**Kick-off: app-controlled mini battlebot kit**

Schools and maker clubs buying from our catalogue want a small fighting robot that pupils build, drive from a phone and rebuild into something else. Two robots meet on a table, and each tries to get under the other and flip it. We plan 1,000 kits a year.

**What it must do**
- Lift 170 g at its front end, with a full flip in under half a second.
- Drive at 0.8 m/s and push a 1.2 kg object over a smooth table.
- Run 25 minutes on a charge.
- Carry its front edge no more than 2 mm above the table when the flipper is down.
- Survive a wall at full speed: 70 N rearward on the front edge, or 35 N on either front corner. The edge must also take 10 N downward when an opponent jams the flipper.

**Limits**
- Parked size: 160 mm wide, 150 mm long, 80 mm high.
- Mass: 400 g at most.
- Use: indoors, on dry tables and smooth floors.

**What it must fit**

It has to bolt to our existing construction range. Members there are 10 mm square with M3 holes every 5 mm. Connectors are 6 x 2 mm in section and enter the members at 10 mm pitch.

**Building it**

Pupils assemble it with hand tools, without glue or soldering. They will take it apart again, so joints must survive that.

**Money and means**

The catalogue price is about €90, so parts and packing must stay below €45. We are a small maker of construction kits. New tooling is approved only for parts that at least two kits can share, other wheeled kits included. Two people do all the packing, so nothing may need fitting or adjusting before it goes in the box.

## Design

**1. What the loads ask for**

The lift sizes the flipper's drive. With the arm level, 170 g sits about 123 mm from a hinge at the tail: 0.17 × 9.81 × 0.123 = 0.205 N m. The arm's own weight adds about 0.03 N m (estimate), giving 0.235 N m. The other cases are the ram (70 N on the lip or 35 N on a corner) and 10 N down on the lip.

**2. A frame from the range, not a shell**

A moulded tub would have fewer pieces, but only this kit could use its tool. The €45 limit and the tooling rule decide against it. The frame is built from I-beams 10 mm square, in lengths of 100, 90 and 40 mm (4, 4 and 10 pieces), moulded in ABS.

Bracket, web and nut are each 2 mm thick, so one M3 x 6 bolt suits most joints. Slots in the flanges let brackets and nuts pass through. Small crush ribs hold a nut in its slot until its bolt arrives.

**3. Two driven wheels and two balls**

Four driven wheels would grip better. But two motors and the servo can already draw about 4.5 A. Two more motors at 0.53 A and 6 V add 2 × 0.53 × 6 / 3.3 = 1.9 A before converter losses, and the battery plug bears 4.7 A. They would also cost two more gearmotors.

- **Speed:** 400 rpm on a 43 mm tyre gives π × 0.043 × 400 / 60 = 0.90 m/s.
- **Force:** the motor bridges limit torque to 0.047 N m, or 0.047 / 0.0215 = 2.2 N a tyre. With nothing on the scoop, each tyre carries at most about 1.8 N, so in a push grip is the limit and a stronger motor would gain nothing.
- **Width:** the 160 mm limit leaves 30 mm each side of the 100 mm frame. The 19 mm tyre and its 2 mm gap use 21 mm.
- **Tail:** two 16 mm steel balls, 45 mm behind the axle, roll any way in a turn. They snap through a 15.7 mm mouth in slit acetal cups.

**4. A long arm hinged at the tail**

The scoop's hinge lies 37 mm below the arm's hinge. Over 107 mm that gives a 20.5° ramp. An arm of half that length would slope at 44° and stop an opponent instead of getting under it.

The arm is two 100 mm beams with a 30 mm deck between them. At 10 N on the lip, each rail sees 10 × 116 / 2 = 580 N mm where the lifting force enters. With a section modulus of about 47 mm³ that is 12 MPa. Doubled by the slots' notch effect, 24 MPa is still below ABS's yield of about 40 MPa.

**5. A linkage between servo and arm**

A servo directly on the hinge would need 0.235 N m. The chosen size is rated 0.22 N m for a throw and stalls at 0.34 N m, so direct drive loses.

An 18 mm horn and a link of 35 mm between eyes lift the arm 70° for 117° of horn.

- **Mid-lift:** from 30° to 50° of lift the horn turns 28.7°, a ratio of 1.43. Near 40° of lift the servo needs about 0.155 N m.
- **Start:** the link passes 7.2 mm from the horn's axis, so a stalled servo pushes with 0.34 / 0.0072 = 47 N. At 25 mm from the hinge this gives about 1.2 N m, or about 10 N at the lip.
- **Time:** 117° at 600°/s takes 0.2 s unloaded.

**6. Steel where the link pushes and where bends are tight**

A steel tee carries the link's upper eye and bolts into both arm rails, so the plastic deck is not the main load path. The servo's ears sit on two 3 mm steel posts, because the link acts 16 mm beside them. Brackets with an ear bent at 1 mm inner radius are also steel, since aluminium would crack there. The remaining metal brackets and the link are aluminium, which saves mass.

**7. A loose scoop and a hard stop for rams**

A fixed lip close to the table could catch on joints in it. The scoop therefore swings up freely. Its heel stops against the nose, so it can still lift. At rest the lip is 1.3 mm above the floor, or lower where play in its hinge lets it sink.

In a ram, pads on the nose meet the front cross member after 0.3 mm and relieve the arm hinge. The heel works hard: the 70 N belong to a robot of 310 g, and at 375 g a full-speed ram reaches about 70 × √(375 / 310) = 77 N. That acts about 14.4 mm below the scoop hinge, so 77 × 14.4 / 5 gives about 220 N over both sides. The bending of the 2.5 mm blade beside its lugs must be worked out before release, and the heel thickened if PETG can't bear it.

**8. Power and wiring**

The average current is put at 0.6 A for a robot of 310 g; at 375 g it can rise to 0.6 × 375 / 310 = 0.73 A. A 6 mm cell of 250 mAh would then last under 21 minutes. The 8 mm cell holds about 250 × 8 / 6 = 330 mAh and lasts 0.33 × 60 / 0.73 = 27 minutes. Motors, servo, cell and board all sit on the chassis, so no cable crosses a moving joint. The battery plug is the switch, which saves a part.

**9. Making 1,000 kits**

- **Moulded:** beams, deck, motor brackets, hubs, tyres and ball holders. Other kits can use them all, which justifies the tools.
- **Stamped:** flat and angle brackets and slot nuts. The robot takes ten angle brackets, so 10,000 a year pay for a die.
- **Laser cut, then bent where needed:** long bracket, rear guard brackets, link, eared brackets, tee, servo posts and ballast bars. The bars are cut from 10 mm plate; their M3 hole runs across the cut and is drilled and tapped afterwards.
- **Printed in PETG:** nose and scoop, which only this kit uses. The nose prints on its top face and the scoop flat on its blade.
- **Bought:** gearmotors, servo and horn, cell, balls, fasteners, spacers, standoffs, plugs, twist ties and the cell's strap. The board arrives soldered.

**10. Order of assembly**

1. Press most nuts into each beam before using it; those that lie on a bracket follow it.
2. Bolt the side rails, with brackets, ballast bars and motors already on them, to the rear cross member. Add the stubs.
3. Put horn and posts on the servo, then bolt it down.
4. Add the front cross member, bumpers and lengthwise beams.
5. Fit the board, strap in the cell, and plug in the leads.
6. Add the upper beams, then the hinge beam with its rear guard.
7. Build the arm, hinge it on and connect the link.
8. Fit ball holders, balls and wheels.

For service, the wheels pull off by hand. With the arm raised, removing the horn bolt and two hinge bolts frees it and opens the board and cell.

**11. Check against the brief**

| Target | Verdict |
|---|---|
| 160 x 150 x 80 mm parked | Met: 142 x 134 x 69 mm |
| 400 g | Met: 375 g, of which the pieces' volumes give 371 g and wires and chips 4 g (estimate); weigh the first kit |
| Lift 170 g | Servo torque met: 0.155 (0.17 with the load on the lip) against 0.22 N m; stability to be tested |
| Flip under 0.5 s | 0.2 s unloaded; to be tested loaded |
| 0.8 m/s | 0.90 m/s at rated speed; to be tested on the floor |
| Push 1.2 kg | Missed, even with ballast, where the object's friction coefficient is above about 0.19; to be tested |
| 25 minutes | 27 minutes at 0.73 A, little reserve; to be tested, and a larger cell fitted if it falls short |
| Edge within 2 mm | Met: 1.3 mm, or less with hinge play |
| 70 N and 35 N rams | To be tested at the 77 N and 39 N that 375 g bring, scoop heel first |
| 10 N on the lip | To be tested, printed scoop first; the arm rails see 12 MPa |
| Driven from a phone | To be tested: radio range |
| Indoor use | Met; the pivots are dry and unsealed |
| Fits the range | Met: 10 mm square, M3 holes every 5 mm, 6.2 x 2.25 mm slots every 10 mm |
| Hand tools, no glue or solder | Met: hex key, small screwdriver and nut spanner; pads are self-adhesive |
| Taken apart and rebuilt | Strap and ties open by hand and go back on. To be tested: crush ribs, lock nuts and the ties' wire wear |
| Tooling only for shared parts | Met: parts peculiar to this kit are printed, or laser cut and bent |
| No fitting before packing | Met if the leads are bought with their plugs on; the pupil does all assembly |
| 1,000 a year | To be tested: two prints a robot, 2,000 a year |
| Below €45 | Not costed; needs suppliers' prices before release |

Trade-offs, and what stays open:

- **Rocking:** with the arm level, 170 g sits 56 mm ahead of the axle. It balances only if the robot's centre of mass is 170 × 56 / 375 = 25 mm behind it. The estimate under Pushing gives 337 × 20 / 375 = 18 mm, so expect the chassis to rock forward onto its bumper skirts, 7.5 mm above the floor, and lift from there. Tilted, the load sits about 20 mm ahead of the skirts: 170 × 20 = 3,400 g mm against at least 375 × 45 = 16,900, so it tips no further.
- **Pushing:** without ballast the robot would weigh 337 g. Even with all of that on the tyres and a friction coefficient of 1, 1.2 kg would move only if its own coefficient were below 337 / 1200 = 0.28. Two steel bars of 17 g each, on the side rails over the axle, bring the robot with their fasteners to 375 g and this best case to 375 / 1200 = 0.31. The last 25 g below the limit are left for spread in the parts. With the centre of mass of all but the ballast 20 mm behind the axle (estimate), the balls take 337 × 20 / 45 = 150 g, and the tyres' 225 g give only 225 / 1200 = 0.19. Many objects drag harder than that, so the need is missed. I must ask the buyer which object and table count, then work out how to shift weight from the balls to the tyres without making the lift rock sooner; the model has no such change.
- **Blunt lip:** its front face is 1.7 mm high and reaches 2.9 mm above the floor. Very low opponents get pushed, not lifted. This stays open: to bring the face's top under 2 mm, the lip's chamfer must grow from 0.8 to about 1.8 mm, which isn't in the model yet.
- **Tight spots:** the closed arm clears the parts on the board by about 0.8 mm. The 4.7 A battery plug has little margin over 4.5 A; measure the peak with a low cell, and lower the bridges' limit if it is exceeded. It stands between the closed arm and the right ballast bar, in a gap of 16 mm for finger and thumb.
- **Holding:** the servo is sized for a short throw, not for keeping a full load in the air.
- **Ties:** single-use cable ties would bring cutters near the pouch cell and need four new ones at every rebuild. A hook-and-loop strap of 10 x 90 mm holds the cell instead, and closes on top, about 11 mm below the closed arm. Three twist ties of 60 mm hold the leads. The one on the upper beam has its wire ends on top of it, 13 mm above the cell and clear of the arm and link. The right motor's tie lies less than 6 mm from the cell's lower front edge, and one turn takes only about 8 of its 60 mm. Wind the rest round the leads and turn both ends down, as a steel end could pierce the pouch. Care alone doesn't remove that hazard: this tie must be replaced by one without wire before release.

design.py (build123d, millimetres) builds the pieces and their assembly, and ends with product, the parts list, where each made piece names the folder of its shop programs. Its other words: bodies: what moves as one, the first standing still; joins: how the copies of a body hold; joints: a tree, each at 0 in the pose drawn; stops: copies that meet at the end of a range; loops: pins that close a linkage; rolls: how it runs on the floor; cables: drawn only; order: each copy with the way it comes from, and how far; show: about six seconds of the product at work; slack: loose by nature, but captive; along: threaded on before the wire is fixed; yearly: how many are made in a year; spec: the ratings, loads, sizes and flows of such a product; drives: what moves each axis; tools: tool points with their payload. Part 1 of 2:

FILE: design.py
"""X runs across (+x is the robot's left), the nose points to -y, the wheel axis lies over y = 0."""
import math
from collections import defaultdict
from contextlib import contextmanager

from build123d import *


# ---- Beam system: every joint is bolt head, bracket, web and nut, 2 mm each
BEAM = 10
WEB = 2
HOLE_PITCH = 5
SLOT_PITCH = 10
HOLE = 3.2  # M3 clearance
STRIP_W, STRIP_T = 6, 2  # section of all brackets and slot nuts
SLOT_PLAY, SLOT_LEAD = 0.25, 0.3  # over the strip's thickness, and the lead-in at each mouth
SLOT_W, SLOT_T = STRIP_W + 0.2, STRIP_T + SLOT_PLAY
RIB_W, RIB_GRIP = 0.8, 0.04  # a crush rib at each end of a slot centres the nut and holds it until it is bolted
DRAFT = 0.6
END_PLAY = 0.1  # off each end of a beam, so that it butts against its neighbour without jamming
SEAT = WEB / 2 + STRIP_T  # from a web's middle to the outer face of its bracket or nut
CORNER_R = 1
NUT_L = 10
LONG_SPAN, LONG_OVAL = 2 * SLOT_PITCH, 12
BEND_R = 2  # aluminium brackets
TWIST_R = 1  # twisted brackets are case-hardened steel, as aluminium would crack at this radius
ANGLE_LEG, ANGLE_OVAL = 13, (8, 10)
GUARD_BEND, GUARD_HOLES = 45, (7, 10)
TONGUE_L, TONGUE_OVAL = 13, (5, 10)  # twisted bracket, from the middle of its ear
EAR_EYE, EAR_OVAL = 9, (8, 9)
RELIEF_X, RELIEF_W, RELIEF_Y, RELIEF_Z, RELIEF_R = 1.3, 1, -0.1, 4.5, 0.4  # a slit frees the ear for bending
DECK_W, DECK_L, DECK_T = 30, 100, 2

# ---- Chassis
WHEEL_D, WHEEL_W = 43, 19
BASE_Z = WHEEL_D / 2  # cross members and wheel axis
RAIL_Z = BASE_Z + BEAM
UPPER_Z = RAIL_Z + BEAM
RAIL_X = 45
FRONT_Y, STUB_Y, REAR_Y = -20, 30, 60
RAIL_Y = (FRONT_Y + REAR_Y) / 2
UPPER_Y = 35
STUB_X = 30
SPINE_X = 15  # the two lengthwise beams
SPINE_SPACER = 5.5  # 0.25 short, so that the crossed flanges are clamped first; it then keeps the web from caving in
POST_X = 35  # bolts of the brackets that carry the rails
STACK_YS = (20, 40)  # flat brackets between rail and upper beam
BALLAST_L, BALLAST_IN, BALLAST_OUT, BALLAST_NOTCH = 28, 5, 4, 9  # steel over the axle, inward and outward from its bracket's face; the notch clears bracket and bolt
BUMPER_X, BUMPER_Y, BUMPER_Z = 50, FRONT_Y - BEAM, BASE_Z + 0.5
BUMPER_BOLTS = (35, 65)
SKIRT_Y, SKIRT_Z = BUMPER_Y - BEAM, 12.5  # lower bumper beam
HINGE_BEAM_Z = UPPER_Z + STRIP_W / 2 + WEB / 2
HINGE_BEAM_BOLT_X, GUARD_X = 40, 30

# ---- Arm, in its own frame: origin on the hinge, z square to the deck
ARM_X = 20
HINGE_SET = 7  # behind the hinge beam's middle, so that the scoop's heel swings clear of the front cross member even with the nose butted on it
HINGE_Y, HINGE_Z = REAR_Y + HINGE_SET, HINGE_BEAM_Z + WEB / 2 + EAR_EYE
ARM_L = 100
ARM_REAR = -2
ARM_FRONT = ARM_REAR - ARM_L
ARM_WEB_Z = EAR_EYE + WEB / 2
ARM_TOP = ARM_WEB_Z + BEAM / 2
DECK_BOLTS = (15, 85)  # from the rails' rear end
ANCHOR_BOLT, ANCHOR_EYE = 30, 23
# The link anchor is also the deck's rear tie, so the 50 N of a stalled servo go through steel into both rails and not through the deck
ANCHOR_W, ANCHOR_BAR, ANCHOR_RELIEF = 8, (28, 9), 2
HINGE_SPACER = 1.5  # in the 2 mm between a hinge's two ears
ARM_LIFT = 70
# Closed, the rails lie on the front cross member's top edge.
_run, _drop = HINGE_Y - (FRONT_Y - BEAM / 2), HINGE_Z - (BASE_Z + BEAM / 2)
ARM_SLOPE = math.degrees(math.atan2(_drop, _run) + math.asin((ARM_TOP - BEAM) / math.hypot(_run, _drop)))
NOSE_W, NOSE_L, CHEEK_T, TAB_L = 50, 10, 5, 11
NOSE_EDGE = 0.5
SCOOP_PIVOT_Y = ARM_FRONT - NOSE_L / 2
SCOOP_LIP, SCOOP_HEEL, SCOOP_T, SCOOP_R = 26, 6, 2.5, 5  # lip and heel from the hinge
SCOOP_EDGE = 0.8
PRINT_PLAY = 0.3
LUG_W = 6
LUG_HOLE = 3.4  # a hole printed lying comes out flattened, and the scoop must still swing by its own weight
BUTT_GAP = 0.3  # from the cheeks to the front cross member, set by the hinge brackets' ovals
SCOOP_DROOP, SCOOP_SWING = 1, 92  # the blade hangs on its heel stop, a little steeper than the arm, with its lip 1.3 mm over the floor

# ---- Servo and linkage
# A stock micro servo of the MG92B frame: ears 32 long with two M2 holes at 28, 4.8 mm spline of 20 teeth
SERVO_L, SERVO_W, SERVO_H = 22.8, 12, 27
SERVO_EAR_Z, SERVO_EAR_T, SERVO_EAR_L, SERVO_HOLES = 21, 2, 32, 28
SERVO_OUT, SERVO_TOWER, SPLINE_D, SPLINE_L, SPLINE_TEETH = 5.5, 4, 4.8, 3.5, 20
SERVO_POST_X, SERVO_EAR_X = 25, 16  # the posts' bolts, and their faces that carry the ears
POST_T, POST_R, POST_LEG, POST_TAP = 3, 3, 14, 2  # steel, as the link pulls 16 mm beside the posts
POST_BOLT = SERVO_POST_X - SERVO_EAR_X
SERVO_X = SERVO_EAR_X + SERVO_EAR_Z
SERVO_Y, SERVO_Z = (STUB_Y + REAR_Y) / 2, BASE_Z + BEAM / 2 + SERVO_W / 2
POST_EYE = ((REAR_Y - STUB_Y - SERVO_HOLES) / 2, SERVO_Z - BASE_Z - WEB / 2)  # aside and up from the foot
SPLINE_X = SERVO_X - SERVO_H - SERVO_TOWER - SPLINE_L
HORN_R, HORN_T, HORN_HUB_D = 18, 2, 8
LINK_L, LINK_W, LINK_T, LINK_END, LINK_R = 40, 7, 1.5, 3, 2
LINK_SPAN = LINK_L - HOLE_PITCH
PIVOT_PLAY, WASHER_T = 0.1, 0.5
LINK_X = -STRIP_W / 2 + STRIP_T + PIVOT_PLAY
HORN_X = LINK_X + LINK_T + WASHER_T
HORN_SEAT = SPLINE_X - HORN_X

# ---- Drive; the motor bracket takes the N20 face: 10 x 12, two M1.6 at 9, pilot 3.9
MOTOR_W, MOTOR_H, GEARBOX_L, CAN_L = 12, 9.9, 9, 15
MOTOR_SCREWS, PILOT_D = 9, 3.9
SHAFT_D, SHAFT_FLAT, SHAFT_L = 3, 2.5, 18
MOTOR_TAB_Y, MOTOR_RECESS, MOTOR_PLATE_LOW = 10, 0.5, 6.5
MOTOR_X = RAIL_X + WEB / 2 + MOTOR_RECESS
END_BOARD_T, END_BOARD_W, END_BOARD_REACH, END_SOCKET_Y = 1, 6, 14, 10  # the board on the motor's terminals
CAN_X = MOTOR_X - GEARBOX_L - CAN_L  # the can's inner end
SPACER_D, SPACER_L = 5, 5
WHEEL_X, BOSS_START = 52, 1.2  # the tyre's inner face, and the boss's end behind it
RIM_R, RIM_T, RIM_INSET = 13.5, 2, 0.8
BAND_R, BAND_T, BAND_END = 18, 1.4, 11  # the hub's band that carries the hollow tyre
TYRE_WALL, TYRE_STRETCH = 2.4, 0.4
DISC_Z, DISC_T, SPOKES, SPOKE_W, SPOKE_H = 7, 1.5, 6, 1.2, 1.8
BOSS_D, BOSS_END = 8, 12.5
DISC_STEP = (10, 0.6)  # radius and height of the ledge round the disc
BORE_PLAY, CRUSH, CRUSH_R = 0.05, 0.1, 0.3  # only the ribs grip, so that a hand fits and pulls the wheel
FINGERS, FINGER_GAP = 12, 2.8
GROOVES, GROOVE_W, GROOVE_DEPTH, GROOVE_WAVE = 20, 2.4, 2, 1.1
CROWN, SHOULDER = 1.1, 0.7
NOTCH_DEPTH, NOTCH_L = 1, 2.2  # each groove dips over the shoulders

# ---- Casters
BALL_D, BALL_PLAY, BALL_MOUTH = 16, 0.1, 15.7  # a thumb snaps the ball through the mouth
HOLDER, HOLDER_T, HOLDER_BOLT = 40, 2, 15
HOLDER_NOTCH = (20, 7, 6.5)  # width at the edge, width at the root, depth
HOLDER_DIMPLE = (4, 0.6)  # in the plate's top at its two free corners, for the tip of a bolt above
CUP_D, CUP_RIM_D, CUP_RIM_Z, CUP_SLIT, CUP_SLIT_Z = 20.5, 18.5, 4, 2, 12.5
CUP_BLEND, CUP_SEAT_R = 2, 5.5

# ---- Electrics
STANDOFF_L, STANDOFF_Y = 7, FRONT_Y + SLOT_PITCH  # the closed arm clears the board by 1.3 mm and all on it by 0.8
STANDOFF_THREAD = 6
BOARD_W, BOARD_D, BOARD_T = 78, 28, 1.6
BOARD_Z = BASE_Z - WEB / 2 + STANDOFF_L
BOARD_HOLES = [(x, y) for x in (-POST_X, POST_X) for y in (STANDOFF_Y, -STANDOFF_Y)]
ANTENNA_TAB = (10, 5.5)  # carries the antenna under the plastic deck, 20 mm from the motors
BOARD_PAD = (12, 6, BOARD_Z - BASE_Z - MOTOR_H / 2)  # rubber on each motor can carries the board behind its bolts
PH_PITCH, PH = 2, (5.9, 4.5, 6)  # JST PH: width, thickness, height
PH_TAIL, PLUG_GRIP, SOCKET_FLOOR = 3.4, 1.8, 1
INLET, INLET_GRIP = (7, 5, 6.5), 2.5  # the battery's socket and plug, 2.0 pitch for 4.7 A
SERVO_PITCH, SERVO_SOCKET = 2.54, (10.2, 12.3, 5)
SOLDER_TAIL = 2  # the battery and servo sockets lie over a motor, so they are surface-mounted and no pin passes the board there
BATTERY_SOCKET = (-34.5, 0.5)
MOTOR_SOCKETS = [(22 - 7 * k, 9) for k in range(4)]
SERVO_SOCKETS = [(-24.5, 1.7), (-13.5, 1.7)]
SOUNDER, SOUNDER_W = (28.6, 9.8), 5
CELL_W, CELL_L, CELL_T, CELL_Y = 17, 30, 8, 42  # 801730 pouch
PAD_T = 1  # foam between the cell and the bolt heads
CELL_Z = BASE_Z + BEAM / 2 + PAD_T
TIE_W, TIE_T = 2.5, 0.8
STRAP_W, STRAP_T = 10, 1.5  # hook-and-loop, round the cell
MOTOR_TIE_X, MOTOR_LEAD_Y = 31, 21.5

X, Y, Z = Vector(1, 0, 0), Vector(0, 1, 0), Vector(0, 0, 1)
LOW = (Align.CENTER, Align.CENTER, Align.MIN)
HIGH = (Align.CENTER, Align.CENTER, Align.MAX)
LEAN = math.tan(math.radians(DRAFT))


def oval(ends):
    """An M3 adjusting hole along x between two centres."""
    with BuildSketch() as hole:
        with Locations((sum(ends) / 2, 0)):
            SlotCenterToCenter(ends[1] - ends[0], HOLE) if ends[1] > ends[0] else Circle(HOLE / 2)
    return hole.sketch


# ---------------------------------------------------------------- beams and deck
def beam_channels(length):
    """The two open channels beside the web."""
    root, mouth = SLOT_W / 2, SLOT_W / 2 + LEAN * (BEAM - WEB) / 2
    with BuildPart() as channels:
        with BuildSketch(Plane.YZ):
            Polygon((-root, WEB / 2), (root, WEB / 2), (mouth, BEAM / 2), (-mouth, BEAM / 2), align=None)
            mirror(about=Plane.XZ)
        extrude(amount=length / 2, both=True)
    return channels.part


def beam_slots(length):
    """Two rows of slots through both flanges, each with its two crush ribs and its lead-ins."""
    wall, tip, depth = SLOT_W / 2, STRIP_W / 2 - RIB_GRIP, SLOT_LEAD + 0.2
    with BuildPart() as slot:
        with BuildSketch(Plane.XZ):
            Rectangle(SLOT_W, SLOT_T)
            with PolarLocations(0, 2):
                Polygon((tip, 0), (wall, -RIB_W / 2), (wall, RIB_W / 2), align=None, mode=Mode.SUBTRACT)
        extrude(amount=BEAM / 2)
        with BuildPart() as lead_in:
            with Locations((0, depth - BEAM / 2, 0)):
                Box(SLOT_W + 2 * SLOT_LEAD, 2 * depth, SLOT_T + 2 * SLOT_LEAD, align=(Align.CENTER, Align.MAX, Align.CENTER))
            chamfer(lead_in.edges().group_by(Axis.Y)[-1], depth)
        mirror(about=Plane.XZ)
    with BuildPart() as slots:
        with Locations((0, 0, -(WEB + SLOT_T) / 2), (0, 0, (WEB + SLOT_T) / 2)), GridLocations(SLOT_PITCH, 0, length // SLOT_PITCH, 1):
            add(slot.part)
    return slots.part


def beam(length):
    """I-beam along x with its web in the xy plane."""
    channels, slots = beam_channels(length), beam_slots(length)
    end = length / 2 - END_PLAY
    edge = end - LEAN * BEAM / 2
    with BuildPart() as part:
        with BuildSketch(Plane.XZ):
            Polygon((end, 0), (edge, BEAM / 2), (-edge, BEAM / 2), (-end, 0), (-edge, -BEAM / 2), (edge, -BEAM / 2), align=None)
        extrude(amount=BEAM / 2, both=True)
        add(channels, mode=Mode.SUBTRACT)
        add(slots, mode=Mode.SUBTRACT)
        with GridLocations(HOLE_PITCH, 0, length // HOLE_PITCH + 1, 1):
            Cylinder(HOLE / 2, BEAM, mode=Mode.SUBTRACT)
    return part.part


def make_beam_100():
    return beam(100)


def make_beam_90():
    return beam(90)


def make_beam_40():
    return beam(40)


def make_deck():
    with BuildPart() as part:
        with BuildSketch():
            Rectangle(DECK_W, DECK_L)
            with GridLocations(HOLE_PITCH, HOLE_PITCH, DECK_W // HOLE_PITCH + 1, DECK_L // HOLE_PITCH + 1):
                Circle(HOLE / 2, mode=Mode.SUBTRACT)
        extrude(amount=DECK_T)
    return part.part


# ---------------------------------------------------------------- brackets, nuts and link
def flat_strip(span, slot=0):
    """Straight bracket with two holes, span apart; the first is drawn out into a slot."""
    holes = [oval((-span / 2, slot - span / 2)), oval((span / 2, span / 2))]
    with BuildPart() as part:
        with BuildSketch():
            RectangleRounded(span + STRIP_W, STRIP_W, CORNER_R)
            add(holes, mode=Mode.SUBTRACT)
        extrude(amount=STRIP_T)
    return part.part


def make_flat_bracket():
    return flat_strip(SLOT_PITCH)


def make_long_bracket():
    return flat_strip(LONG_SPAN, LONG_OVAL)


def bent_section(foot, leg, angle, radius, thickness=STRIP_T):
    """A foot along -x and a leg turned up by angle; lengths count from the outer corner at the origin."""
    way = Vector(math.cos(math.radians(angle)), math.sin(math.radians(angle)))
    inner = Vector(-thickness * math.tan(math.radians(angle / 2)), thickness)
    tip = way * leg
    with BuildSketch() as section:
        Polygon((-foot, 0), (0, 0), tip, tip + Vector(-way.Y, way.X) * thickness, inner, (-foot, thickness), align=None)
        fillet(section.vertices().sort_by_distance((0, 0, 0))[0], radius + thickness)
        fillet(section.vertices().sort_by_distance(inner)[0], radius)
    return section.sketch


def bent_strip(foot, leg, angle, foot_hole, leg_hole):
    way = Vector(math.cos(math.radians(angle)), 0, math.sin(math.radians(angle)))
    section = Plane.XZ * bent_section(foot, leg, angle, BEND_R)
    holes = [Plane((0, 0, 0), -X, Z) * oval(foot_hole), Plane((0, 0, 0), way, way.cross(Y)) * oval(leg_hole)]
    with BuildPart() as part:
        extrude(section, STRIP_W / 2, both=True)
        ends = [part.faces().sort_by(axis)[-1] for axis in (Axis((0, 0, 0), -X), Axis((0, 0, 0), way))]
        fillet([e for end in ends for e in end.edges().sort_by(SortBy.LENGTH)[:2]], CORNER_R)
        for hole in holes:
            extrude(hole, STRIP_T, mode=Mode.SUBTRACT)
    return part.part


def make_angle_bracket():
    return bent_strip(ANGLE_LEG, ANGLE_LEG, 90, ANGLE_OVAL, ANGLE_OVAL)


def make_guard_bracket():
    foot, leg = GUARD_HOLES
    return bent_strip(foot + STRIP_W / 2, leg + STRIP_W / 2, GUARD_BEND, (foot, foot), (leg, leg))


def servo_post(hand):
    """An angle with its foot along -x; the tapped hole for the servo's ear lies towards +y or -y, by its hand."""
    section = Plane.XZ * bent_section(POST_LEG, POST_LEG, 90, POST_R, POST_T)
    aside, up = POST_EYE
    with BuildPart() as part:
        extrude(section, STRIP_W / 2, both=True)
        fillet(part.edges().filter_by(Axis.Z).group_by(Axis.X)[0] + part.edges().filter_by(Axis.X).group_by(Axis.Z)[-1], CORNER_R)
        with Locations((-POST_BOLT, 0, POST_T)):
            Hole(HOLE / 2)
        with Locations(Plane((0, hand * aside, up), Y, X)):
            Hole(POST_TAP / 2, POST_T)
    return part.part


def make_servo_post():
    return servo_post(1)


def make_servo_post_mirrored():
    return servo_post(-1)


def twisted(ear_hole, mirrored):
    """A tongue along +x, and an ear bent up from its +y edge (-y if mirrored) beside a relief."""
    half = STRIP_W / 2
    section = Plane.YZ.shift_origin((0, half, 0)) * bent_section(STRIP_W, EAR_EYE + half, 90, TWIST_R)
    holes = [oval(TONGUE_OVAL), Plane((0, half, 0), Z, -Y) * oval(ear_hole)]
    with BuildPart() as part:
        extrude(section, half, both=True)
        with BuildSketch(Plane.XZ.offset(-half)):
            Polygon((RELIEF_X, 0), (half, 0), (half, RELIEF_Z + half - RELIEF_X), (RELIEF_X, RELIEF_Z), align=None)
        extrude(amount=half - RELIEF_Y, mode=Mode.SUBTRACT)
        with Locations((RELIEF_X + RELIEF_W, half, 0)):
            Box(TONGUE_L - RELIEF_X - RELIEF_W, STRIP_W, STRIP_T, align=(Align.MIN, Align.MAX, Align.MIN))
        fillet([e for e in part.edges().filter_by(Axis.Z) if abs(e.center().Y - RELIEF_Y) < 0.01 and e.center().X < half - 0.01], RELIEF_R)
        corners = part.edges().filter_by(Axis.Z).group_by(Axis.X)
        fillet(corners[-1] + corners[0].sort_by(Axis.Y)[:1] + part.edges().filter_by(Axis.Y).group_by(Axis.Z)[-1], CORNER_R)
        for hole in holes:
            extrude(hole, STRIP_T, mode=Mode.SUBTRACT)
        if mirrored:
            mirror(about=Plane.XZ, mode=Mode.REPLACE)
    return part.part


def make_twisted_bracket():
    return twisted(EAR_OVAL, False)


def make_twisted_bracket_mirrored():
    return twisted(EAR_OVAL, True)


def make_pivot_bracket():
    return twisted((EAR_EYE, EAR_EYE), False)  # a round eye where the bolt is a bearing


def make_pivot_bracket_mirrored():
    return twisted((EAR_EYE, EAR_EYE), True)


def anchor_plan():
    """Corners (x, y, radius) of the link anchor's flat part, from one side of its ear round to the other, and its holes.
    x runs forward from the ear's middle along the stem; the bar lies along y."""
    half, r, root = STRIP_W / 2, CORNER_R, -ANCHOR_RELIEF / 2
    bar, bolt, end = DECK_BOLTS[0] - ANCHOR_EYE, ANCHOR_BOLT - ANCHOR_EYE, ARM_X + half
    wide, back, relief = ANCHOR_BAR[0] / 2, bar + half - ANCHOR_BAR[1], RELIEF_W + half
    corners = [(-half, root, r / 2), (bar + half, root, r / 2), (bar + half, end, r), (bar - half, end, r), (bar - half, wide, r), (back, wide, r),
               (back, -wide, r), (bar - half, -wide, r), (bar - half, -end, r), (bar + half, -end, r), (bar + half, root - ANCHOR_W, r),
               (bolt + half, root - ANCHOR_W, r), (bolt + half, half, r), (relief, half, r), (relief, root, RELIEF_R), (half, root, RELIEF_R)]
    return corners, [(bolt, 0), *[(bar, s * y) for s in (-1, 1) for y in (ARM_X - SLOT_PITCH, ARM_X)]]


def make_link_anchor():
    """A tee: its bar lies in both arm rails, and an ear is bent up from its stem."""
    half, (corners, holes) = STRIP_W / 2, anchor_plan()
    section = Plane.YZ.shift_origin((0, half, 0)) * bent_section(STRIP_W, EAR_EYE + half, 90, TWIST_R)
    with BuildPart() as part:
        with BuildSketch() as plate:
            Polygon((-half, 0), *[(x, y) for x, y, _ in corners], (half, 0), align=None)
            for x, y, radius in corners:
                fillet(plate.vertices().sort_by_distance((x, y, 0))[0], radius)
            with Locations(holes):
                Circle(HOLE / 2, mode=Mode.SUBTRACT)
        extrude(amount=STRIP_T)
        extrude(section, half, both=True)
        fillet(part.edges().filter_by(Axis.Y).group_by(Axis.Z)[-1], CORNER_R)
        with Locations(Plane((0, half, EAR_EYE), X, Y)):
            Hole(HOLE / 2, STRIP_T)
    return part.part


def make_slot_nut():
    with BuildPart() as part:
        with BuildSketch():
            RectangleRounded(NUT_L, STRIP_W, CORNER_R)
            Circle(3 / 2, mode=Mode.SUBTRACT)  # M3
        extrude(amount=STRIP_T)
    return part.part


def make_ballast():
    """About its bolt: x along the rail, z outward from the bracket's inner face."""
    with BuildPart() as part:
        with BuildSketch(Plane.XZ) as outline:
            with Locations((0, -BALLAST_IN)):
                Rectangle(BALLAST_L, BALLAST_IN + BALLAST_OUT, align=(Align.CENTER, Align.MIN))
            Rectangle(BALLAST_NOTCH, BALLAST_OUT + 1, align=(Align.CENTER, Align.MIN), mode=Mode.SUBTRACT)
            fillet(outline.vertices(), CORNER_R)
        extrude(amount=BEAM / 2, both=True)
        Hole(3 / 2)  # M3
    return part.part


def make_link():
    with BuildPart() as part:
        with BuildSketch():
            RectangleRounded(LINK_SPAN + 2 * LINK_END, LINK_W, LINK_R)
            with GridLocations(HOLE_PITCH, 0, LINK_L // HOLE_PITCH, 1):
                Circle(HOLE / 2, mode=Mode.SUBTRACT)
        extrude(amount=LINK_T)
    return part.part


# ---------------------------------------------------------------- nose and scoop, about the scoop's hinge
def make_nose():
    r, bridge_low = NOSE_L / 2, ARM_TOP - BEAM
    stop = Vector(r, -r - PRINT_PLAY).rotate(Axis.Z, SCOOP_DROOP)
    to_nose = (ARM * Pos(0, SCOOP_PIVOT_Y, 0)).inverse()
    butt = [(to_nose * Pos(0, FRONT_Y - BEAM / 2 - BUTT_GAP, BASE_Z - BEAM / 2 + z)).position for z in (0, WEB)]
    low, high = (Vector(point.Y, point.Z) for point in butt)
    with BuildPart() as part:
        with BuildSketch(Plane.YZ):
            with BuildLine():
                # The cheek's rear corner is the stop for the scoop's heel. Above it a pad butts on the front
                # cross member in a ram, so that the blow passes the hinge brackets by.
                Polyline((0, -r), (r / 2, -r), stop, low, high, (r, high.Y + high.X - r), (r, ARM_TOP), (-r, ARM_TOP), (-r, 0))
                RadiusArc((-r, 0), (0, -r), -r)
            make_face()
            Circle(HOLE / 2, mode=Mode.SUBTRACT)
        extrude(amount=NOSE_W / 2, both=True)
        front_edge = part.edges().filter_by(Axis.X).group_by(Axis.Z)[-1].sort_by(Axis.Y)[0]
        side_edges = [e for end in (0, -1) for e in part.faces().sort_by(Axis.X)[end].outer_wire().edges() if e.center().Y < r / 2 and e.center().Z > -r - 0.01]
        chamfer([front_edge, *side_edges], NOSE_EDGE)
        with Locations((0, 0, bridge_low)):
            Box(NOSE_W - 2 * CHEEK_T, 2 * NOSE_L, 2 * NOSE_L, align=HIGH, mode=Mode.SUBTRACT)
        with BuildSketch(Plane.XY.offset(ARM_TOP)) as tabs:
            with Locations((-ARM_X, r), (ARM_X, r)):
                Rectangle(STRIP_W, TAB_L, align=(Align.CENTER, Align.MIN))
            fillet(tabs.vertices().group_by(Axis.Y)[-1], CORNER_R)
            with Locations((-ARM_X, r + HOLE_PITCH), (ARM_X, r + HOLE_PITCH)):
                Circle(HOLE / 2, mode=Mode.SUBTRACT)
        extrude(amount=-(BEAM - WEB) / 2)
    return part.part


def make_scoop():
    top = -NOSE_L / 2 - PRINT_PLAY
    lug_r, lug_out = NOSE_L / 2 - PRINT_PLAY, NOSE_W / 2 - CHEEK_T - PRINT_PLAY
    with BuildPart() as part:
        with BuildSketch(Plane.XY.offset(top)) as blade:
            with Locations((0, SCOOP_HEEL)):
                Rectangle(NOSE_W, SCOOP_HEEL + SCOOP_LIP, align=(Align.CENTER, Align.MAX))
                fillet(blade.vertices().group_by(Axis.Y)[0], SCOOP_R)
                Rectangle(2 * (lug_out - LUG_W), SCOOP_HEEL + lug_r, align=(Align.CENTER, Align.MAX), mode=Mode.SUBTRACT)
        extrude(amount=-SCOOP_T)
        lip = [e for e in part.faces().sort_by(Axis.Z)[-1].edges() if e.center().Y < -NOSE_L / 2]
        chamfer(lip, SCOOP_EDGE)
        with BuildSketch(Plane.YZ.offset(lug_out), Plane.YZ.offset(LUG_W - lug_out)):
            Circle(lug_r)
            Polygon((-lug_r, 0), (-lug_r, top), (SCOOP_HEEL, top), (lug_r, 0), align=None)
            Circle(LUG_HOLE / 2, mode=Mode.SUBTRACT)
        extrude(amount=-LUG_W)
    return part.part


# ---------------------------------------------------------------- drive
def make_motor_bracket():
    """Face plate about the motor's axis: x along the rail, y up, z outward from the rail's web."""
    width, rise, rib = 2 * MOTOR_TAB_Y + STRIP_W, RAIL_Z - BASE_Z, 1.5
    with BuildPart() as part:
        with BuildSketch():
            with Locations((0, -MOTOR_PLATE_LOW)):
                Rectangle(width, MOTOR_PLATE_LOW + BEAM / 2, align=(Align.CENTER, Align.MIN))
            with GridLocations(2 * MOTOR_TAB_Y, 0, 2, 1):
                Rectangle(STRIP_W, rise + 4, align=(Align.CENTER, Align.MIN))
        extrude(amount=STRIP_T)
        corners = part.edges().filter_by(Axis.Z).group_by(Axis.Y)
        fillet(corners[-1], CORNER_R)
        with BuildSketch(Plane.XY.offset(STRIP_T)):
            with Locations((0, (BEAM / 2 - MOTOR_PLATE_LOW) / 2)):
                Rectangle(width, MOTOR_PLATE_LOW + BEAM / 2)
                RectangleRounded(width - 2 * rib, MOTOR_PLATE_LOW + BEAM / 2 - 2 * rib, CORNER_R, mode=Mode.SUBTRACT)
        extrude(amount=BEAM / 2 - SEAT)
        Box(MOTOR_W + 0.2, BEAM + 0.1, MOTOR_RECESS, align=LOW, mode=Mode.SUBTRACT)
        Hole(PILOT_D / 2 + 0.05)
        with GridLocations(MOTOR_SCREWS, 0, 2, 1):
            Hole(1.8 / 2)
        with Locations((-MOTOR_TAB_Y, rise), (MOTOR_TAB_Y, rise)):
            Hole(HOLE / 2)
    return part.part


def d_section(play=0.0):
    """The 3 mm D-shaft's section."""
    with BuildSketch() as section:
        Circle((SHAFT_D + play) / 2)
        with Locations((SHAFT_FLAT - SHAFT_D / 2, 0)):
            Rectangle(SHAFT_D, SHAFT_D, align=(Align.MIN, Align.CENTER), mode=Mode.SUBTRACT)
    return section.sketch


def make_hub():
    """About z, from the tyre's inner face outward."""
    near, far, lean = RIM_INSET, WHEEL_W - RIM_INSET, math.tan(math.radians(1))
    inner, boss, face, web_in = RIM_R - RIM_T, BOSS_D / 2, DISC_Z + DISC_T, BAND_END - BAND_T
    band_taper = lean * (web_in - TYRE_WALL)
    bore = Plane.XY.offset(DISC_Z) * d_section(BORE_PLAY)  # for the 3 mm D-shaft
    ledge, ledge_top = DISC_STEP[0], face + DISC_STEP[1]
    with BuildPart() as part:
        with BuildSketch(Plane.XZ):
            Polygon((0, DISC_Z), (SHAFT_D / 2 + 0.05, DISC_Z), (SHAFT_D / 2 + 0.2, BOSS_START + 0.4), (SHAFT_D / 2 + 0.6, BOSS_START), (boss - 0.8, BOSS_START), (boss - 0.6, DISC_Z),
                    (inner, DISC_Z), (inner + lean * (DISC_Z - near), near), (RIM_R - lean * (web_in - near), near), (RIM_R, web_in),
                    (BAND_R - BAND_T - band_taper, web_in), (BAND_R - BAND_T, TYRE_WALL), (BAND_R - band_taper, TYRE_WALL), (BAND_R, web_in - 1), (BAND_R, BAND_END), (RIM_R, BAND_END),
                    (RIM_R - lean * (far - BAND_END), far), (inner + lean * (far - face), far), (inner, ledge_top), (ledge, ledge_top), (ledge - 0.2, face),
                    (boss + 0.2, face), (boss, BOSS_END), (0, BOSS_END), align=None)
        revolve(axis=Axis.Z)
        with BuildSketch(Plane.XY.offset(face)):
            with PolarLocations((boss + inner) / 2, SPOKES, 180 / SPOKES):
                Rectangle(inner - boss + 1, SPOKE_W)
        extrude(amount=SPOKE_H, taper=2)
        with BuildSketch(Plane.XY.offset(BAND_END)):
            with PolarLocations(RIM_R - RIM_T / 2, FINGERS):
                Rectangle(2 * RIM_T, FINGER_GAP)
        extrude(amount=far - BAND_END, taper=-1.5, mode=Mode.SUBTRACT)
        with Locations((-boss / 2 - 0.5, 0, BOSS_END - 2.5)):
            Box(boss, 1, 2.5, align=LOW, mode=Mode.SUBTRACT)
        extrude(bore, BOSS_END - DISC_Z, mode=Mode.SUBTRACT)
        # Two crush ribs, tapered where the shaft enters, press its flat on the bore's.
        with Locations((0, 0, DISC_Z)), PolarLocations(SHAFT_D / 2 + CRUSH_R - CRUSH, 2, 120, 240):
            Cylinder(CRUSH_R, BOSS_END - DISC_Z, align=LOW)
            Cone(CRUSH_R / 4, CRUSH_R, 1, align=HIGH)
    return part.part


def tread_groove():
    """One wavy groove, seen from outside: x across the tread, y round it."""
    quarter = WHEEL_W / 4 + 0.05
    with BuildSketch() as groove:
        with BuildLine():
            for y in (-GROOVE_W / 2, GROOVE_W / 2):
                ThreePointArc((-2 * quarter, y), (-quarter, y + GROOVE_WAVE), (0, y))
                ThreePointArc((0, y), (quarter, y - GROOVE_WAVE), (2 * quarter, y))
            for x in (-2 * quarter, 2 * quarter):
                Line((x, -GROOVE_W / 2), (x, GROOVE_W / 2))
        make_face()
    return groove.sketch


def make_tyre():
    r, mid, groove = WHEEL_D / 2, WHEEL_W / 2, tread_groove()
    seat, floor, mouth, outer = BAND_R - TYRE_STRETCH, WHEEL_D / 2 - GROOVE_DEPTH, RIM_R + 0.8, WHEEL_W - TYRE_WALL  # stretched over the hub's band
    with BuildPart() as part:
        with BuildSketch(Plane.XZ):
            with BuildLine():
                ThreePointArc((r - CROWN, SHOULDER), (r, mid), (r - CROWN, WHEEL_W - SHOULDER))
                Polyline((r - CROWN, WHEEL_W - SHOULDER), (floor, WHEEL_W), (mouth, WHEEL_W), (RIM_R + 0.3, outer), (seat, outer),
                         (seat, BAND_END + 2), (seat - 1.5, BAND_END + 1.2), (seat - 1.5, BAND_END), (seat, BAND_END),
                         (seat, TYRE_WALL), (RIM_R, TYRE_WALL), (mouth, 0), (floor, 0), (r - CROWN, SHOULDER))
            make_face()
        revolve(axis=Axis.Z)
        with BuildPart(mode=Mode.PRIVATE) as cutter:
            extrude(Plane((floor - NOTCH_DEPTH, 0, mid), Z, X) * groove, GROOVE_DEPTH + NOTCH_DEPTH + 1)
            with BuildSketch(Plane.XZ):
                Polygon((0, -1), (floor - NOTCH_DEPTH, -1), (floor - NOTCH_DEPTH + 0.2, 0), (floor, NOTCH_L),
                        (floor, WHEEL_W - NOTCH_L), (floor - NOTCH_DEPTH + 0.2, WHEEL_W), (floor - NOTCH_DEPTH, WHEEL_W + 1), (0, WHEEL_W + 1), align=None)
            extrude(amount=GROOVE_W + GROOVE_WAVE, both=True, mode=Mode.SUBTRACT)
        with PolarLocations(0, GROOVES, 180 / GROOVES):
            add(cutter.part, mode=Mode.SUBTRACT)
        # A low rib down the middle ties the tread blocks together.
        with BuildSketch(Plane.XY.offset(mid)):
            Circle(r - GROOVE_DEPTH / 3)
            Circle(floor - 1, mode=Mode.SUBTRACT)
        extrude(amount=0.5, both=True)
    return part.part


def make_ball_holder():
    """About the ball's centre; the plate lies above it."""
    top = BASE_Z - BEAM / 2 - BALL_D / 2
    under, rim, socket = top - HOLDER_T, CUP_RIM_Z - BALL_D / 2, BALL_D / 2 + BALL_PLAY
    mouth, root, depth = HOLDER_NOTCH
    lip = -BALL_PLAY - math.sqrt(socket ** 2 - (BALL_MOUTH / 2) ** 2)
    with BuildPart() as part:
        with BuildSketch(Plane.XY.offset(under)):
            Rectangle(HOLDER, HOLDER)
            with PolarLocations(HOLDER / 2, 4):
                Polygon((0, -mouth / 2), (0, mouth / 2), (-depth, root / 2), (-depth, -root / 2), align=None, mode=Mode.SUBTRACT)
            with Locations((HOLDER_BOLT, -HOLDER_BOLT), (-HOLDER_BOLT, HOLDER_BOLT)):
                Circle(HOLE / 2, mode=Mode.SUBTRACT)
        extrude(amount=HOLDER_T)
        with Locations((HOLDER_BOLT, HOLDER_BOLT, top), (-HOLDER_BOLT, -HOLDER_BOLT, top)):
            Hole(HOLDER_DIMPLE[0] / 2, HOLDER_DIMPLE[1])
        with BuildSketch(Plane.XZ):
            with BuildLine():
                Polyline((CUP_D / 2 + CUP_BLEND, under), (0, under), (0, lip), (BALL_MOUTH / 2, lip), (BALL_MOUTH / 2 + 0.3, rim), (CUP_RIM_D / 2, rim))
                ThreePointArc((CUP_RIM_D / 2, rim), (CUP_D / 2 - 0.35, 0), (CUP_D / 2, under - CUP_BLEND))
                RadiusArc((CUP_D / 2, under - CUP_BLEND), (CUP_D / 2 + CUP_BLEND, under), CUP_BLEND + 0.1)
            make_face()
        revolve(axis=Axis.Z)
        with Locations((0, 0, -BALL_PLAY)):
            Sphere(socket, mode=Mode.SUBTRACT)
        Hole(BALL_D / 4)
        # The cup is cored up to the plate round the ball's seat, so that its four fingers are thin to their roots
        with BuildSketch(Plane.XZ) as coring:
            Polygon((CUP_SEAT_R - 1, -BALL_PLAY), (socket, -BALL_PLAY), (socket - 0.1, under), (CUP_SEAT_R + 0.5, under), (CUP_SEAT_R - 1, under - 2), align=None)
            fillet(coring.vertices().group_by(Axis.Y)[-1], 0.6)
        revolve(axis=Axis.Z, mode=Mode.SUBTRACT)
        with BuildSketch(Plane.XY.offset(CUP_SLIT_Z - BALL_D / 2)):
            with PolarLocations(BALL_D / 2, 4):
                Rectangle(BALL_D / 2, CUP_SLIT)
        extrude(amount=CUP_RIM_Z - CUP_SLIT_Z, taper=-1, mode=Mode.SUBTRACT)
    return part.part


def board_corners():
    """The board's outline, anticlockwise; each corner is rounded."""
    x, y, (tab, reach) = BOARD_W / 2, BOARD_D / 2, ANTENNA_TAB
    return [(x, y), (-x, y), (-x, -y), (-tab / 2, -y), (-tab / 2, -y - reach), (tab / 2, -y - reach), (tab / 2, -y), (x, -y)]


def make_board():
    with BuildPart() as part:
        with BuildSketch() as outline:
            Polygon(*board_corners(), align=None)
            fillet(outline.vertices(), CORNER_R)
            with Locations(BOARD_HOLES):
                Circle(HOLE / 2, mode=Mode.SUBTRACT)
            with Locations(MOTOR_SOCKETS), GridLocations(PH_PITCH, 0, 2, 1):
                Circle(0.75 / 2, mode=Mode.SUBTRACT)
        extrude(amount=BOARD_T)
    return part.part


# ---------------------------------------------------------------- bought parts
def make_bolt(length):
    """ISO 7380 M3."""
    with BuildPart() as part:
        with BuildSketch(Plane.XZ):
            with BuildLine():
                Polyline((1.3, 1.65), (0, 1.65), (0, -length), (1.15, -length), (1.5, 0.35 - length), (1.5, 0), (2.85, 0), (2.85, 0.25))
                RadiusArc((2.85, 0.25), (1.3, 1.65), -3)
            make_face()
        revolve(axis=Axis.Z)
        with BuildSketch(Plane.XY.offset(1.65)):
            RegularPolygon(1, 6, major_radius=False)
        extrude(amount=-1.2, mode=Mode.SUBTRACT)
    return part.part


def make_pan_screw(d, length):
    """ISO 7045."""
    with BuildPart() as part:
        Cylinder(d, 0.8 * d, align=LOW)
        fillet(part.edges().sort_by(Axis.Z)[-1], 0.45 * d)
        Cylinder(d / 2, length, align=HIGH)
        with Locations((0, 0, 0.8 * d)), PolarLocations(0, 2, 0, 180):
            Box(d, d / 4, 0.45 * d, align=HIGH, mode=Mode.SUBTRACT)
    return part.part


def make_horn_screw():
    """ISO 4762 M2.5 x 6."""
    with BuildPart() as part:
        Cylinder(2.25, 2.5, align=LOW)
        Cylinder(1.25, 6, align=HIGH)
        with BuildSketch(Plane.XY.offset(2.5)):
            RegularPolygon(1, 6, major_radius=False)
        extrude(amount=-1.3, mode=Mode.SUBTRACT)
    return part.part


def make_lock_nut():
    """ISO 10511 M3."""
    with BuildPart() as part:
        Cylinder(2.6, 4, align=LOW)
        fillet(part.edges().sort_by(Axis.Z)[-1], 0.6)
        with BuildSketch():
            RegularPolygon(2.75, 6, major_radius=False)
        extrude(amount=2.4)
        Hole(1.5)
    return part.part


def make_square_nut():
    """DIN 562 M3."""
    with BuildPart() as part:
        Box(5.5, 5.5, 1.8, align=LOW)
        Hole(1.5)
    return part.part


def make_ring(outside, bore, length):
    with BuildPart() as part:
        Cylinder(outside / 2, length, align=LOW)
        Hole(bore / 2)
    return part.part


def make_standoff():
    with BuildPart() as part:
        with BuildSketch():
            RegularPolygon(2.75, 6, major_radius=False)
        extrude(amount=STANDOFF_L)
        Cylinder(1.5, STANDOFF_THREAD, align=HIGH)
        with Locations((0, 0, STANDOFF_L)):
            Hole(1.5, STANDOFF_THREAD - 0.5)
    return part.part


def make_ball():
    with BuildPart() as part:
        Sphere(BALL_D / 2)
    return part.part


def make_gearbox():
    """N20 gearbox: three plates, two pillars and the idler gears, behind its face at z = 0."""
    with BuildPart() as part:
        with BuildSketch(*[Plane.XY.offset(z) for z in (0, -5.2, 0.8 - GEARBOX_L)]):
            RectangleRounded(MOTOR_W, MOTOR_H, 0.8)
        extrude(amount=-0.8)
        with Locations((3.7, 3.2), (-3.7, -3.2)):
            Cylinder(1.1, GEARBOX_L, align=HIGH)
        with Locations((-2.9, 2.6), (2.9, -2.6)):
            Cylinder(0.5, GEARBOX_L, align=HIGH)
            with Locations((0, 0, -3.3), (0, 0, -6.5)):
                Cylinder(2.2, 1.2, align=HIGH)
        Cylinder(PILOT_D / 2, 0.6, align=LOW)
        with Locations((0, 0, 0.6)):
            Hole(SHAFT_D / 2 + 0.02, 6.6)
        with GridLocations(MOTOR_SCREWS, 0, 2, 1):
            Hole(0.8, 0.8)
    return part.part


def make_motor_can():
    with BuildPart() as part:
        with BuildSketch(Plane.XY.offset(-GEARBOX_L)):
            Circle(MOTOR_W / 2)
            Rectangle(MOTOR_W, MOTOR_H, mode=Mode.INTERSECT)
        extrude(amount=-CAN_L)
        with Locations((0, 0, -GEARBOX_L - CAN_L)):
            Cylinder(2.5, 1.2, align=HIGH)
            with GridLocations(7, 0, 2, 1):
                Box(0.3, 1.5, 1.5, align=HIGH)
        with Locations((0, 0, -GEARBOX_L - CAN_L / 2)), GridLocations(3, MOTOR_H, 2, 2):
            Box(0.8, 0.4, 4, mode=Mode.SUBTRACT)  # the dents that hold the magnets
    return part.part


def make_motor_end_board():
    """Soldered on the motor's terminals; its tongue along +x carries the lead's socket."""
    with BuildPart() as part:
        with BuildSketch():
            Circle(MOTOR_W / 2)
            Rectangle(MOTOR_W, MOTOR_H, mode=Mode.INTERSECT)
            RectangleRounded(END_BOARD_REACH, END_BOARD_W, CORNER_R, align=(Align.MIN, Align.CENTER))
            Circle(2.5, mode=Mode.SUBTRACT)
            with GridLocations(7, 0, 2, 1):
                Rectangle(0.3, 1.5, mode=Mode.SUBTRACT)
        extrude(amount=END_BOARD_T / 2, both=True)
    return part.part


def make_motor_shaft():
    section = d_section()
    with BuildPart() as part:
        with Locations((0, 0, -6)):
            Cylinder(SHAFT_D / 2, 7.5, align=LOW)
        extrude(section, SHAFT_L)
        with Locations((0, 0, -0.85)):
            Cylinder(3.2, 2, align=HIGH)
    return part.part


def spline_section():
    with BuildSketch() as section:
        Polygon(*[Vector(SPLINE_D / 2 - 0.25 * (k % 2), 0).rotate(Axis.Z, 180 * k / SPLINE_TEETH) for k in range(2 * SPLINE_TEETH)], align=None)
    return section.sketch


def make_servo_case():
    """Base on z = 0, output towards +z."""
    with BuildPart() as part:
        Box(SERVO_L, SERVO_W, SERVO_H, align=LOW)
        fillet(part.edges().filter_by(Axis.Z), 0.8)
        with BuildSketch(Plane.XY.offset(SERVO_EAR_Z)):
            RectangleRounded(SERVO_EAR_L, SERVO_W, 1)
            with GridLocations(SERVO_HOLES, 0, 2, 1):
                Circle(2.2 / 2, mode=Mode.SUBTRACT)
        extrude(amount=SERVO_EAR_T)
        with BuildSketch(Plane.XY.offset(SERVO_H)):
            with Locations((SERVO_OUT, 0)):
                Circle(SERVO_W / 2 - 0.3)
            with Locations((-1, 0)):
                Circle(2.8)
        extrude(amount=SERVO_TOWER)
        with Locations((SERVO_OUT, 0, SERVO_H + SERVO_TOWER)):
            Hole(SPLINE_D / 2 + 0.03, 6)
    return part.part


def make_servo_output():
    """The spline's end at z = 0."""
    section = spline_section()
    with BuildPart() as part:
        extrude(section, -SPLINE_L)
        with Locations((0, 0, -SPLINE_L)):
            Cylinder(SPLINE_D / 2, 6, align=HIGH)
        Hole(1.25, 6.5)
    return part.part


def make_horn():
    """On the spline's end at z = 0, its eye along +x."""
    section = spline_section()
    with BuildPart() as part:
        with BuildSketch(Plane.XY.offset(HORN_SEAT)):
            Polygon((0, -HORN_HUB_D / 2), (HORN_R, -3.2), (HORN_R, 3.2), (0, HORN_HUB_D / 2), align=None)
            with Locations((HORN_R, 0)):
                Circle(3.2)
                Circle(HOLE / 2, mode=Mode.SUBTRACT)
            with Locations((8, 0), (12, 0)):
                Circle(0.8, mode=Mode.SUBTRACT)
        extrude(amount=-HORN_T)
        with Locations((0, 0, HORN_SEAT)):
            Cylinder(HORN_HUB_D / 2, HORN_SEAT + SPLINE_L - 0.4, align=HIGH)
            Hole(1.35)
        extrude(section, -SPLINE_L, mode=Mode.SUBTRACT)
    return part.part


def make_cell():
    with BuildPart() as part:
        Box(CELL_W, CELL_L, CELL_T, align=LOW)
        fillet(part.edges().filter_by(Axis.Y), 1.5)
    return part.part


def make_pad(length, width, thickness):
    with BuildPart() as part:
        Box(length, width, thickness, align=HIGH)
    return part.part


def make_sounder():
    with BuildPart() as part:
        Box(SOUNDER_W, SOUNDER_W, 2, align=LOW)
        with Locations((0, 0, 2)):
            Hole(0.5, 1)
    return part.part


def upright_socket(width, thickness, height):
    """A two-pin socket that stands on z = 0; the slot on -y takes the plug's key."""
    with BuildPart() as part:
        Box(width, thickness, height, align=LOW)
        with Locations((0, 0, height)):
            Box(width - 1, thickness - 1, height - SOCKET_FLOOR, align=HIGH, mode=Mode.SUBTRACT)
        with Locations((0, -thickness / 2, height)):
            Box(1.2, 1.2, height - 2, align=HIGH, mode=Mode.SUBTRACT)
        with GridLocations(PH_PITCH, 0, 2, 1):
            Cylinder(0.33, 4.8, align=LOW)
    return part.part


def make_battery_socket():
    """Its contacts' solder tails lie towards +y, and an anchor tab lies at each end."""
    width, thickness, _ = INLET
    housing = upright_socket(*INLET)
    with BuildPart() as part:
        add(housing)
        with Locations((0, thickness / 2, 0)), GridLocations(PH_PITCH, 0, 2, 1):
            Box(0.6, SOLDER_TAIL, 0.3, align=LOW)
        Box(width + 1.2, 2, 0.3, align=LOW)
    return part.part


def make_motor_end_socket():
    """JST B2B-PH-K."""
    return upright_socket(*PH)


def make_motor_socket():
    """JST S2B-PH-K, its pins on y = 0 and its mouth towards +y."""
    width, thickness, height = PH
    with BuildPart() as part:
        with Locations((0, -0.75, 0)):
            Box(width, height + 1, thickness, align=(Align.CENTER, Align.MIN, Align.MIN))
        with BuildSketch(Plane.XZ.offset(-height - 0.25)):
            with Locations((0, thickness / 2)):
                Rectangle(width - 1, thickness - 1)
        extrude(amount=height - SOCKET_FLOOR, mode=Mode.SUBTRACT)
        with Locations((0, height + 0.25, thickness)):
            Box(1.2, 8, 1.2, mode=Mode.SUBTRACT)
        with GridLocations(PH_PITCH, 0, 2, 1):
            Cylinder(0.33, PH_TAIL, align=HIGH)
        with Locations((0, 3, thickness / 2)), GridLocations(PH_PITCH, 0, 2, 1):
            Cylinder(0.33, 4, rotation=(90, 0, 0))
    return part.part


def make_plug(width, thickness, height, grip):
    """A two-pin plug for a socket of that size, its nose on z = 0; the rib on -y is its key."""
    inside = height - SOCKET_FLOOR
    with BuildPart() as part:
        Box(width - 1, thickness - 1, inside, align=LOW)
        with Locations((0, 0.25 - thickness / 2, 1.2)):
            Box(1, 0.5, inside - 1.2, align=LOW)
        with Locations((0, 0, inside)):
            Box(width - 0.1, thickness - 0.5, grip, align=LOW)
        with GridLocations(PH_PITCH, 0, 2, 1):
            Cylinder(0.33, 4.2, align=LOW, mode=Mode.SUBTRACT)
    return part.part


def make_servo_socket():
    """Shrouded right-angle header, 2.54 pitch: its back on y = 0 with the solder tails, its mouth towards +y."""
    width, length, height = SERVO_SOCKET
    ahead = (Align.CENTER, Align.MIN, Align.CENTER)
    with BuildPart() as part:
        Box(width, length, height, align=(Align.CENTER, Align.MIN, Align.MIN))
        with Locations((0, 2.8, height / 2)):
            Box(7.8, length, 2.6, align=ahead, mode=Mode.SUBTRACT)
        with Locations((0, 5.8, height)):
            Box(3, length, 3, align=ahead, mode=Mode.SUBTRACT)
        with GridLocations(SERVO_PITCH, 0, 3, 1):
            Box(0.64, SOLDER_TAIL, 0.64, align=(Align.CENTER, Align.MAX, Align.MIN))
        with Locations((0, 5.3, height / 2)), GridLocations(SERVO_PITCH, 0, 3, 1):
            Cylinder(0.32, 6, rotation=(90, 0, 0))
    return part.part


def make_servo_plug():
    with BuildPart() as part:
        Box(7.8, 2.6, 12, align=LOW)
        with Locations((0, -1.8, 3.2)):
            Box(2.8, 1, 8.8, align=LOW)
        with GridLocations(SERVO_PITCH, 0, 3, 1):
            Cylinder(0.32, 6, align=LOW, mode=Mode.SUBTRACT)
    return part.part


def make_tie(points, closure, width=TIE_W, thickness=TIE_T, size=(3.5, 3.5)):
    """A tie drawn round the points in the xy plane, with its twist or overlap at the given place."""
    with BuildPart() as part:
        with BuildSketch() as band:
            inside = Polygon(*points, align=None)
            offset(amount=thickness)
            with Locations(closure):
                Rectangle(*size)
            add(inside, mode=Mode.SUBTRACT)
        extrude(amount=width / 2, both=True)
    return part.part


# ================================================================ where everything goes, in the order of assembly
places = defaultdict(list)  # piece -> the places of its copies
bodies = defaultdict(list)
joins = []
order = []
_bench = [(order, Location(), "chassis")]  # the steps being written, their frame and their body

def frame(origin, x_dir=X, z_dir=Z):
    return Location(Plane(origin, x_dir, z_dir))


def turned(way):
    """A direction of the present sub-assembly in the robot's frame."""
    at = _bench[-1][1]
    return list((at * Pos(way)).position - at.position)


def copy(piece, place, body=None):
    places[piece].append(_bench[-1][1] * place)
    name = f"{piece}-{len(places[piece])}"
    bodies[body or _bench[-1][2]].append(name)
    return name


def step(names, way=None, travel=20, **how):
    _bench[-1][0].append({"put": names, **({"from": turned(way), "travel": travel} if way else {}), **how})


def put(piece, place, way=None, travel=20, body=None, **how):
    name = copy(piece, place, body)
    step([name], way, travel, **how)
    return name


@contextmanager
def aside(name, way, travel=30, at=Location(), body=None):
    """A sub-assembly that is built on the bench and then comes in from way."""
    steps, base, around = _bench[-1]
    steps.append({"group": name, "steps": []})
    _bench.append((steps[-1]["steps"], base * at, body or around))
    yield
    _bench.pop()
    step(["@" + name], way, travel)


def square_to(axis):
    return Y if abs(axis.X) > 0.9 else X


def put_beam(length, centre, along, web_normal, way=None, travel=20):
    return put(f"Beam {length}", frame(centre, along, web_normal), way, travel)


def put_nut(hole, side, along, gap=0, way=None):
    """A slot nut against the web at hole, on the given side, pushed in along its length."""
    return put("Slot nut", frame(Vector(hole) + side * (WEB / 2 + gap), along, side), way or along, 12)


def put_bolt(hole, side, length=6, seat=SEAT, body=None):
    """A bolt whose head lies seat from the hole's middle on the given side."""
    return put(f"Bolt M3x{length}", frame(Vector(hole) + side * seat, square_to(side), side), side, length + 2, body)


def put_lock_nut(at, side, body=None):
    return put("Lock nut", frame(at, Y, side), side, 6, body)


def put_flat(first, second, side, way, piece="Flat bracket"):
    """A flat bracket against the web between two holes."""
    first, second = Vector(first), Vector(second)
    return put(piece, frame((first + second) / 2 + side * WEB / 2, second - first, side), way)


def put_twisted(kind, origin, tongue, rise, ear_side, way):
    """origin: under the ear's middle on the tongue's outer face; the ear stands on ear_side and points along rise."""
    piece = kind if rise.cross(tongue).dot(ear_side) > 0 else kind + " mirrored"
    return put(piece, frame(origin, tongue, rise), way)


def put_post(hole, upright, way):
    """An angle bracket in a cross member's upper channel, its upright against a side rail's web."""
    return put("Angle bracket", frame(Vector(hole) + upright * EAR_EYE + Z * WEB / 2, upright, Z), way)


def cross_member_nuts(y, sides):
    """In the rear cross member and the stubs: for the rails, the casters, the servo and the battery beam.
    A nut whose bolt has no web to squeeze is drawn against the outer side of its slots, and clamps the flanges."""
    for s in sides:
        put_nut((s * POST_X, y, BASE_Z), -Z, Y)
        put_nut((s * STUB_X + (HOLDER_BOLT if y == STUB_Y else -HOLDER_BOLT), y, BASE_Z), -Z, Y, SLOT_PLAY)
        if s > 0:
            put_nut((SERVO_POST_X, y, BASE_Z), -Z, Y)
        else:
            put_nut((-SPINE_X, y, BASE_Z), Z, Y, SLOT_PLAY)


SIDES = {1: "left", -1: "right"}
named = {}  # copies that the product's lists refer to


def gearmotor(s):
    out, x = s * X, s * RAIL_X
    with aside(f"{SIDES[s]} motor", -Z):
        put("Motor bracket", frame((x + s * WEB / 2, 0, BASE_Z), s * Y, out))
        face, socket = frame((s * MOTOR_X, 0, BASE_Z), s * Y, out), frame((s * CAN_X, END_SOCKET_Y, BASE_Z), Z, out)
        motor = [copy("Motor gear head", face), copy("Motor can", face), copy("Motor shaft", face, f"{SIDES[s]} wheel"),
                 copy("Motor end board", frame((s * (CAN_X - END_BOARD_T / 2), 0, BASE_Z), Y, X)), copy("Motor end socket", socket)]
        named["motor", s] = motor
        step(motor, -out, SHAFT_L + 5)
        for y in (-MOTOR_SCREWS / 2, MOTOR_SCREWS / 2):
            put("Motor screw", frame((x + s * SEAT, y, BASE_Z), Y, out), out, 6)
        joins.append([put("Two-pin plug", socket * Pos(0, 0, SOCKET_FLOOR), out, 7), motor[4], "press"])
        joins.append([put("Board pad", Pos(s * (CAN_X + CAN_L / 2), 0, BOARD_Z), Z), motor[1], "glue"])


def side_rail(s):
    """The rail takes its two posts on the bench, where a straight driver reaches their bolts; their feet are bolted from above."""
    out, x = s * X, s * RAIL_X
    with aside(f"{SIDES[s]} rail", Z):
        put_beam(90, (x, RAIL_Y, RAIL_Z), Y, out)
        for y in (STUB_Y, REAR_Y):
            put_nut((x, y, RAIL_Z), out, Z)
            put_post((s * POST_X, y, BASE_Z), out, -Z)
            put_bolt((x, y, RAIL_Z), -out)
        for y in (-MOTOR_TAB_Y, 0, MOTOR_TAB_Y, *STACK_YS):
            put_nut((x, y, RAIL_Z), -out, Z)
        for y in (0, *STACK_YS):
            put_flat((x, y, RAIL_Z), (x, y, UPPER_Z), out, Z)
            put_bolt((x, y, RAIL_Z), out)
        put("Ballast", frame((x + s * WEB / 2, 0, UPPER_Z), s * Y, out), Z)
        put_bolt((x, 0, UPPER_Z), out)
        gearmotor(s)
        for y in (-MOTOR_TAB_Y, MOTOR_TAB_Y):
            put_bolt((x, y, RAIL_Z), out)
    put_bolt((s * POST_X, REAR_Y, BASE_Z), Z)
    with aside(f"{SIDES[s]} stub", -Z):
        put_beam(40, (s * STUB_X, STUB_Y, BASE_Z), X, Z)
        if s > 0:
            hole = Vector(SPINE_X, STUB_Y, BASE_Z)
            put_flat(hole - Y * LONG_SPAN, hole, -Z, -Y, "Long bracket")
            put_nut(hole, -Z, X, STRIP_T, -Z)
            put_bolt(hole, Z, seat=WEB / 2)
        cross_member_nuts(STUB_Y, [s])
    put_bolt((s * POST_X, STUB_Y, BASE_Z), Z)


def servo():
    """Posts and horn go on the servo on the bench."""
    output = frame((SPLINE_X, SERVO_Y + SERVO_OUT, SERVO_Z), HORN_EYE - HORN_AXIS, -X)
    with aside("servo", Z):
        named["servo"] = [copy("Servo case", frame((SERVO_X, SERVO_Y, SERVO_Z), Y, -X)), copy("Servo output", output, "horn")]
        step(named["servo"])
        for piece, y, s in (("Servo post mirrored", STUB_Y, -1), ("Servo post", REAR_Y, 1)):
            put(piece, frame((SERVO_EAR_X, y, BASE_Z + WEB / 2), -X, Z), X)
            put("Servo screw", frame((SERVO_EAR_X - SERVO_EAR_T, SERVO_Y + s * SERVO_HOLES / 2, SERVO_Z), Y, -X), -X, 8)
        put("Servo horn", output, -X, 6, "horn")
        put("Horn screw", output * Pos(0, 0, HORN_SEAT), -X, 10, "horn")
    for y in (STUB_Y, REAR_Y):
        put_bolt((SERVO_POST_X, y, BASE_Z), Z, 8, WEB / 2 + POST_T)


def front_cross_member():
    with aside("front cross member", -Z):
        named["front"] = put_beam(100, (0, FRONT_Y, BASE_Z), X, Z)
        put_nut((SPINE_X, FRONT_Y, BASE_Z), -Z, -Y)
        for s in SIDES:
            hole, foot = Vector(s * POST_X, FRONT_Y, BASE_Z), Vector(s * POST_X, STANDOFF_Y, BASE_Z)
            put_flat(hole, foot, -Z, Y)
            put_post(hole, s * X, Z)
            put_nut(hole, -Z, X, STRIP_T, -Z)
            put_bolt(hole, Z, 8)
            put("Standoff", frame(foot - Z * WEB / 2), Z, 10)
            put("Square nut", frame(foot - Z * SEAT, X, -Z), -Z, 6)


def bumper(s):
    out, x = s * X, s * RAIL_X
    with aside(f"{SIDES[s]} bumper", -Y):
        put_beam(40, (s * BUMPER_X, BUMPER_Y, BUMPER_Z), X, Y)
        put_nut((x, BUMPER_Y, BUMPER_Z), -Y, Z)
        put_twisted("Twisted bracket", (x, BUMPER_Y + WEB / 2, RAIL_Z), -Z, Y, out, Z)
        put_bolt((x, BUMPER_Y, BUMPER_Z), Y)
        for bolt_x in BUMPER_BOLTS:
            put_nut((s * bolt_x, BUMPER_Y, BUMPER_Z), Y, Z)
            put("Angle bracket", frame((s * bolt_x, BUMPER_Y - WEB / 2, SKIRT_Z + WEB / 2), Y, Z), -Z)
            put_bolt((s * bolt_x, BUMPER_Y, BUMPER_Z), -Y)
        named["skirt", s] = put_beam(40, (s * BUMPER_X, SKIRT_Y, SKIRT_Z), X, Z, -Y)
        for bolt_x in BUMPER_BOLTS:
            put_nut((s * bolt_x, SKIRT_Y, SKIRT_Z), -Z, -Y)
            put_bolt((s * bolt_x, SKIRT_Y, SKIRT_Z), Z)
    put_nut((x, FRONT_Y, RAIL_Z), -out, Y, STRIP_T, -out)
    put_bolt((x, FRONT_Y, RAIL_Z), out, 8)
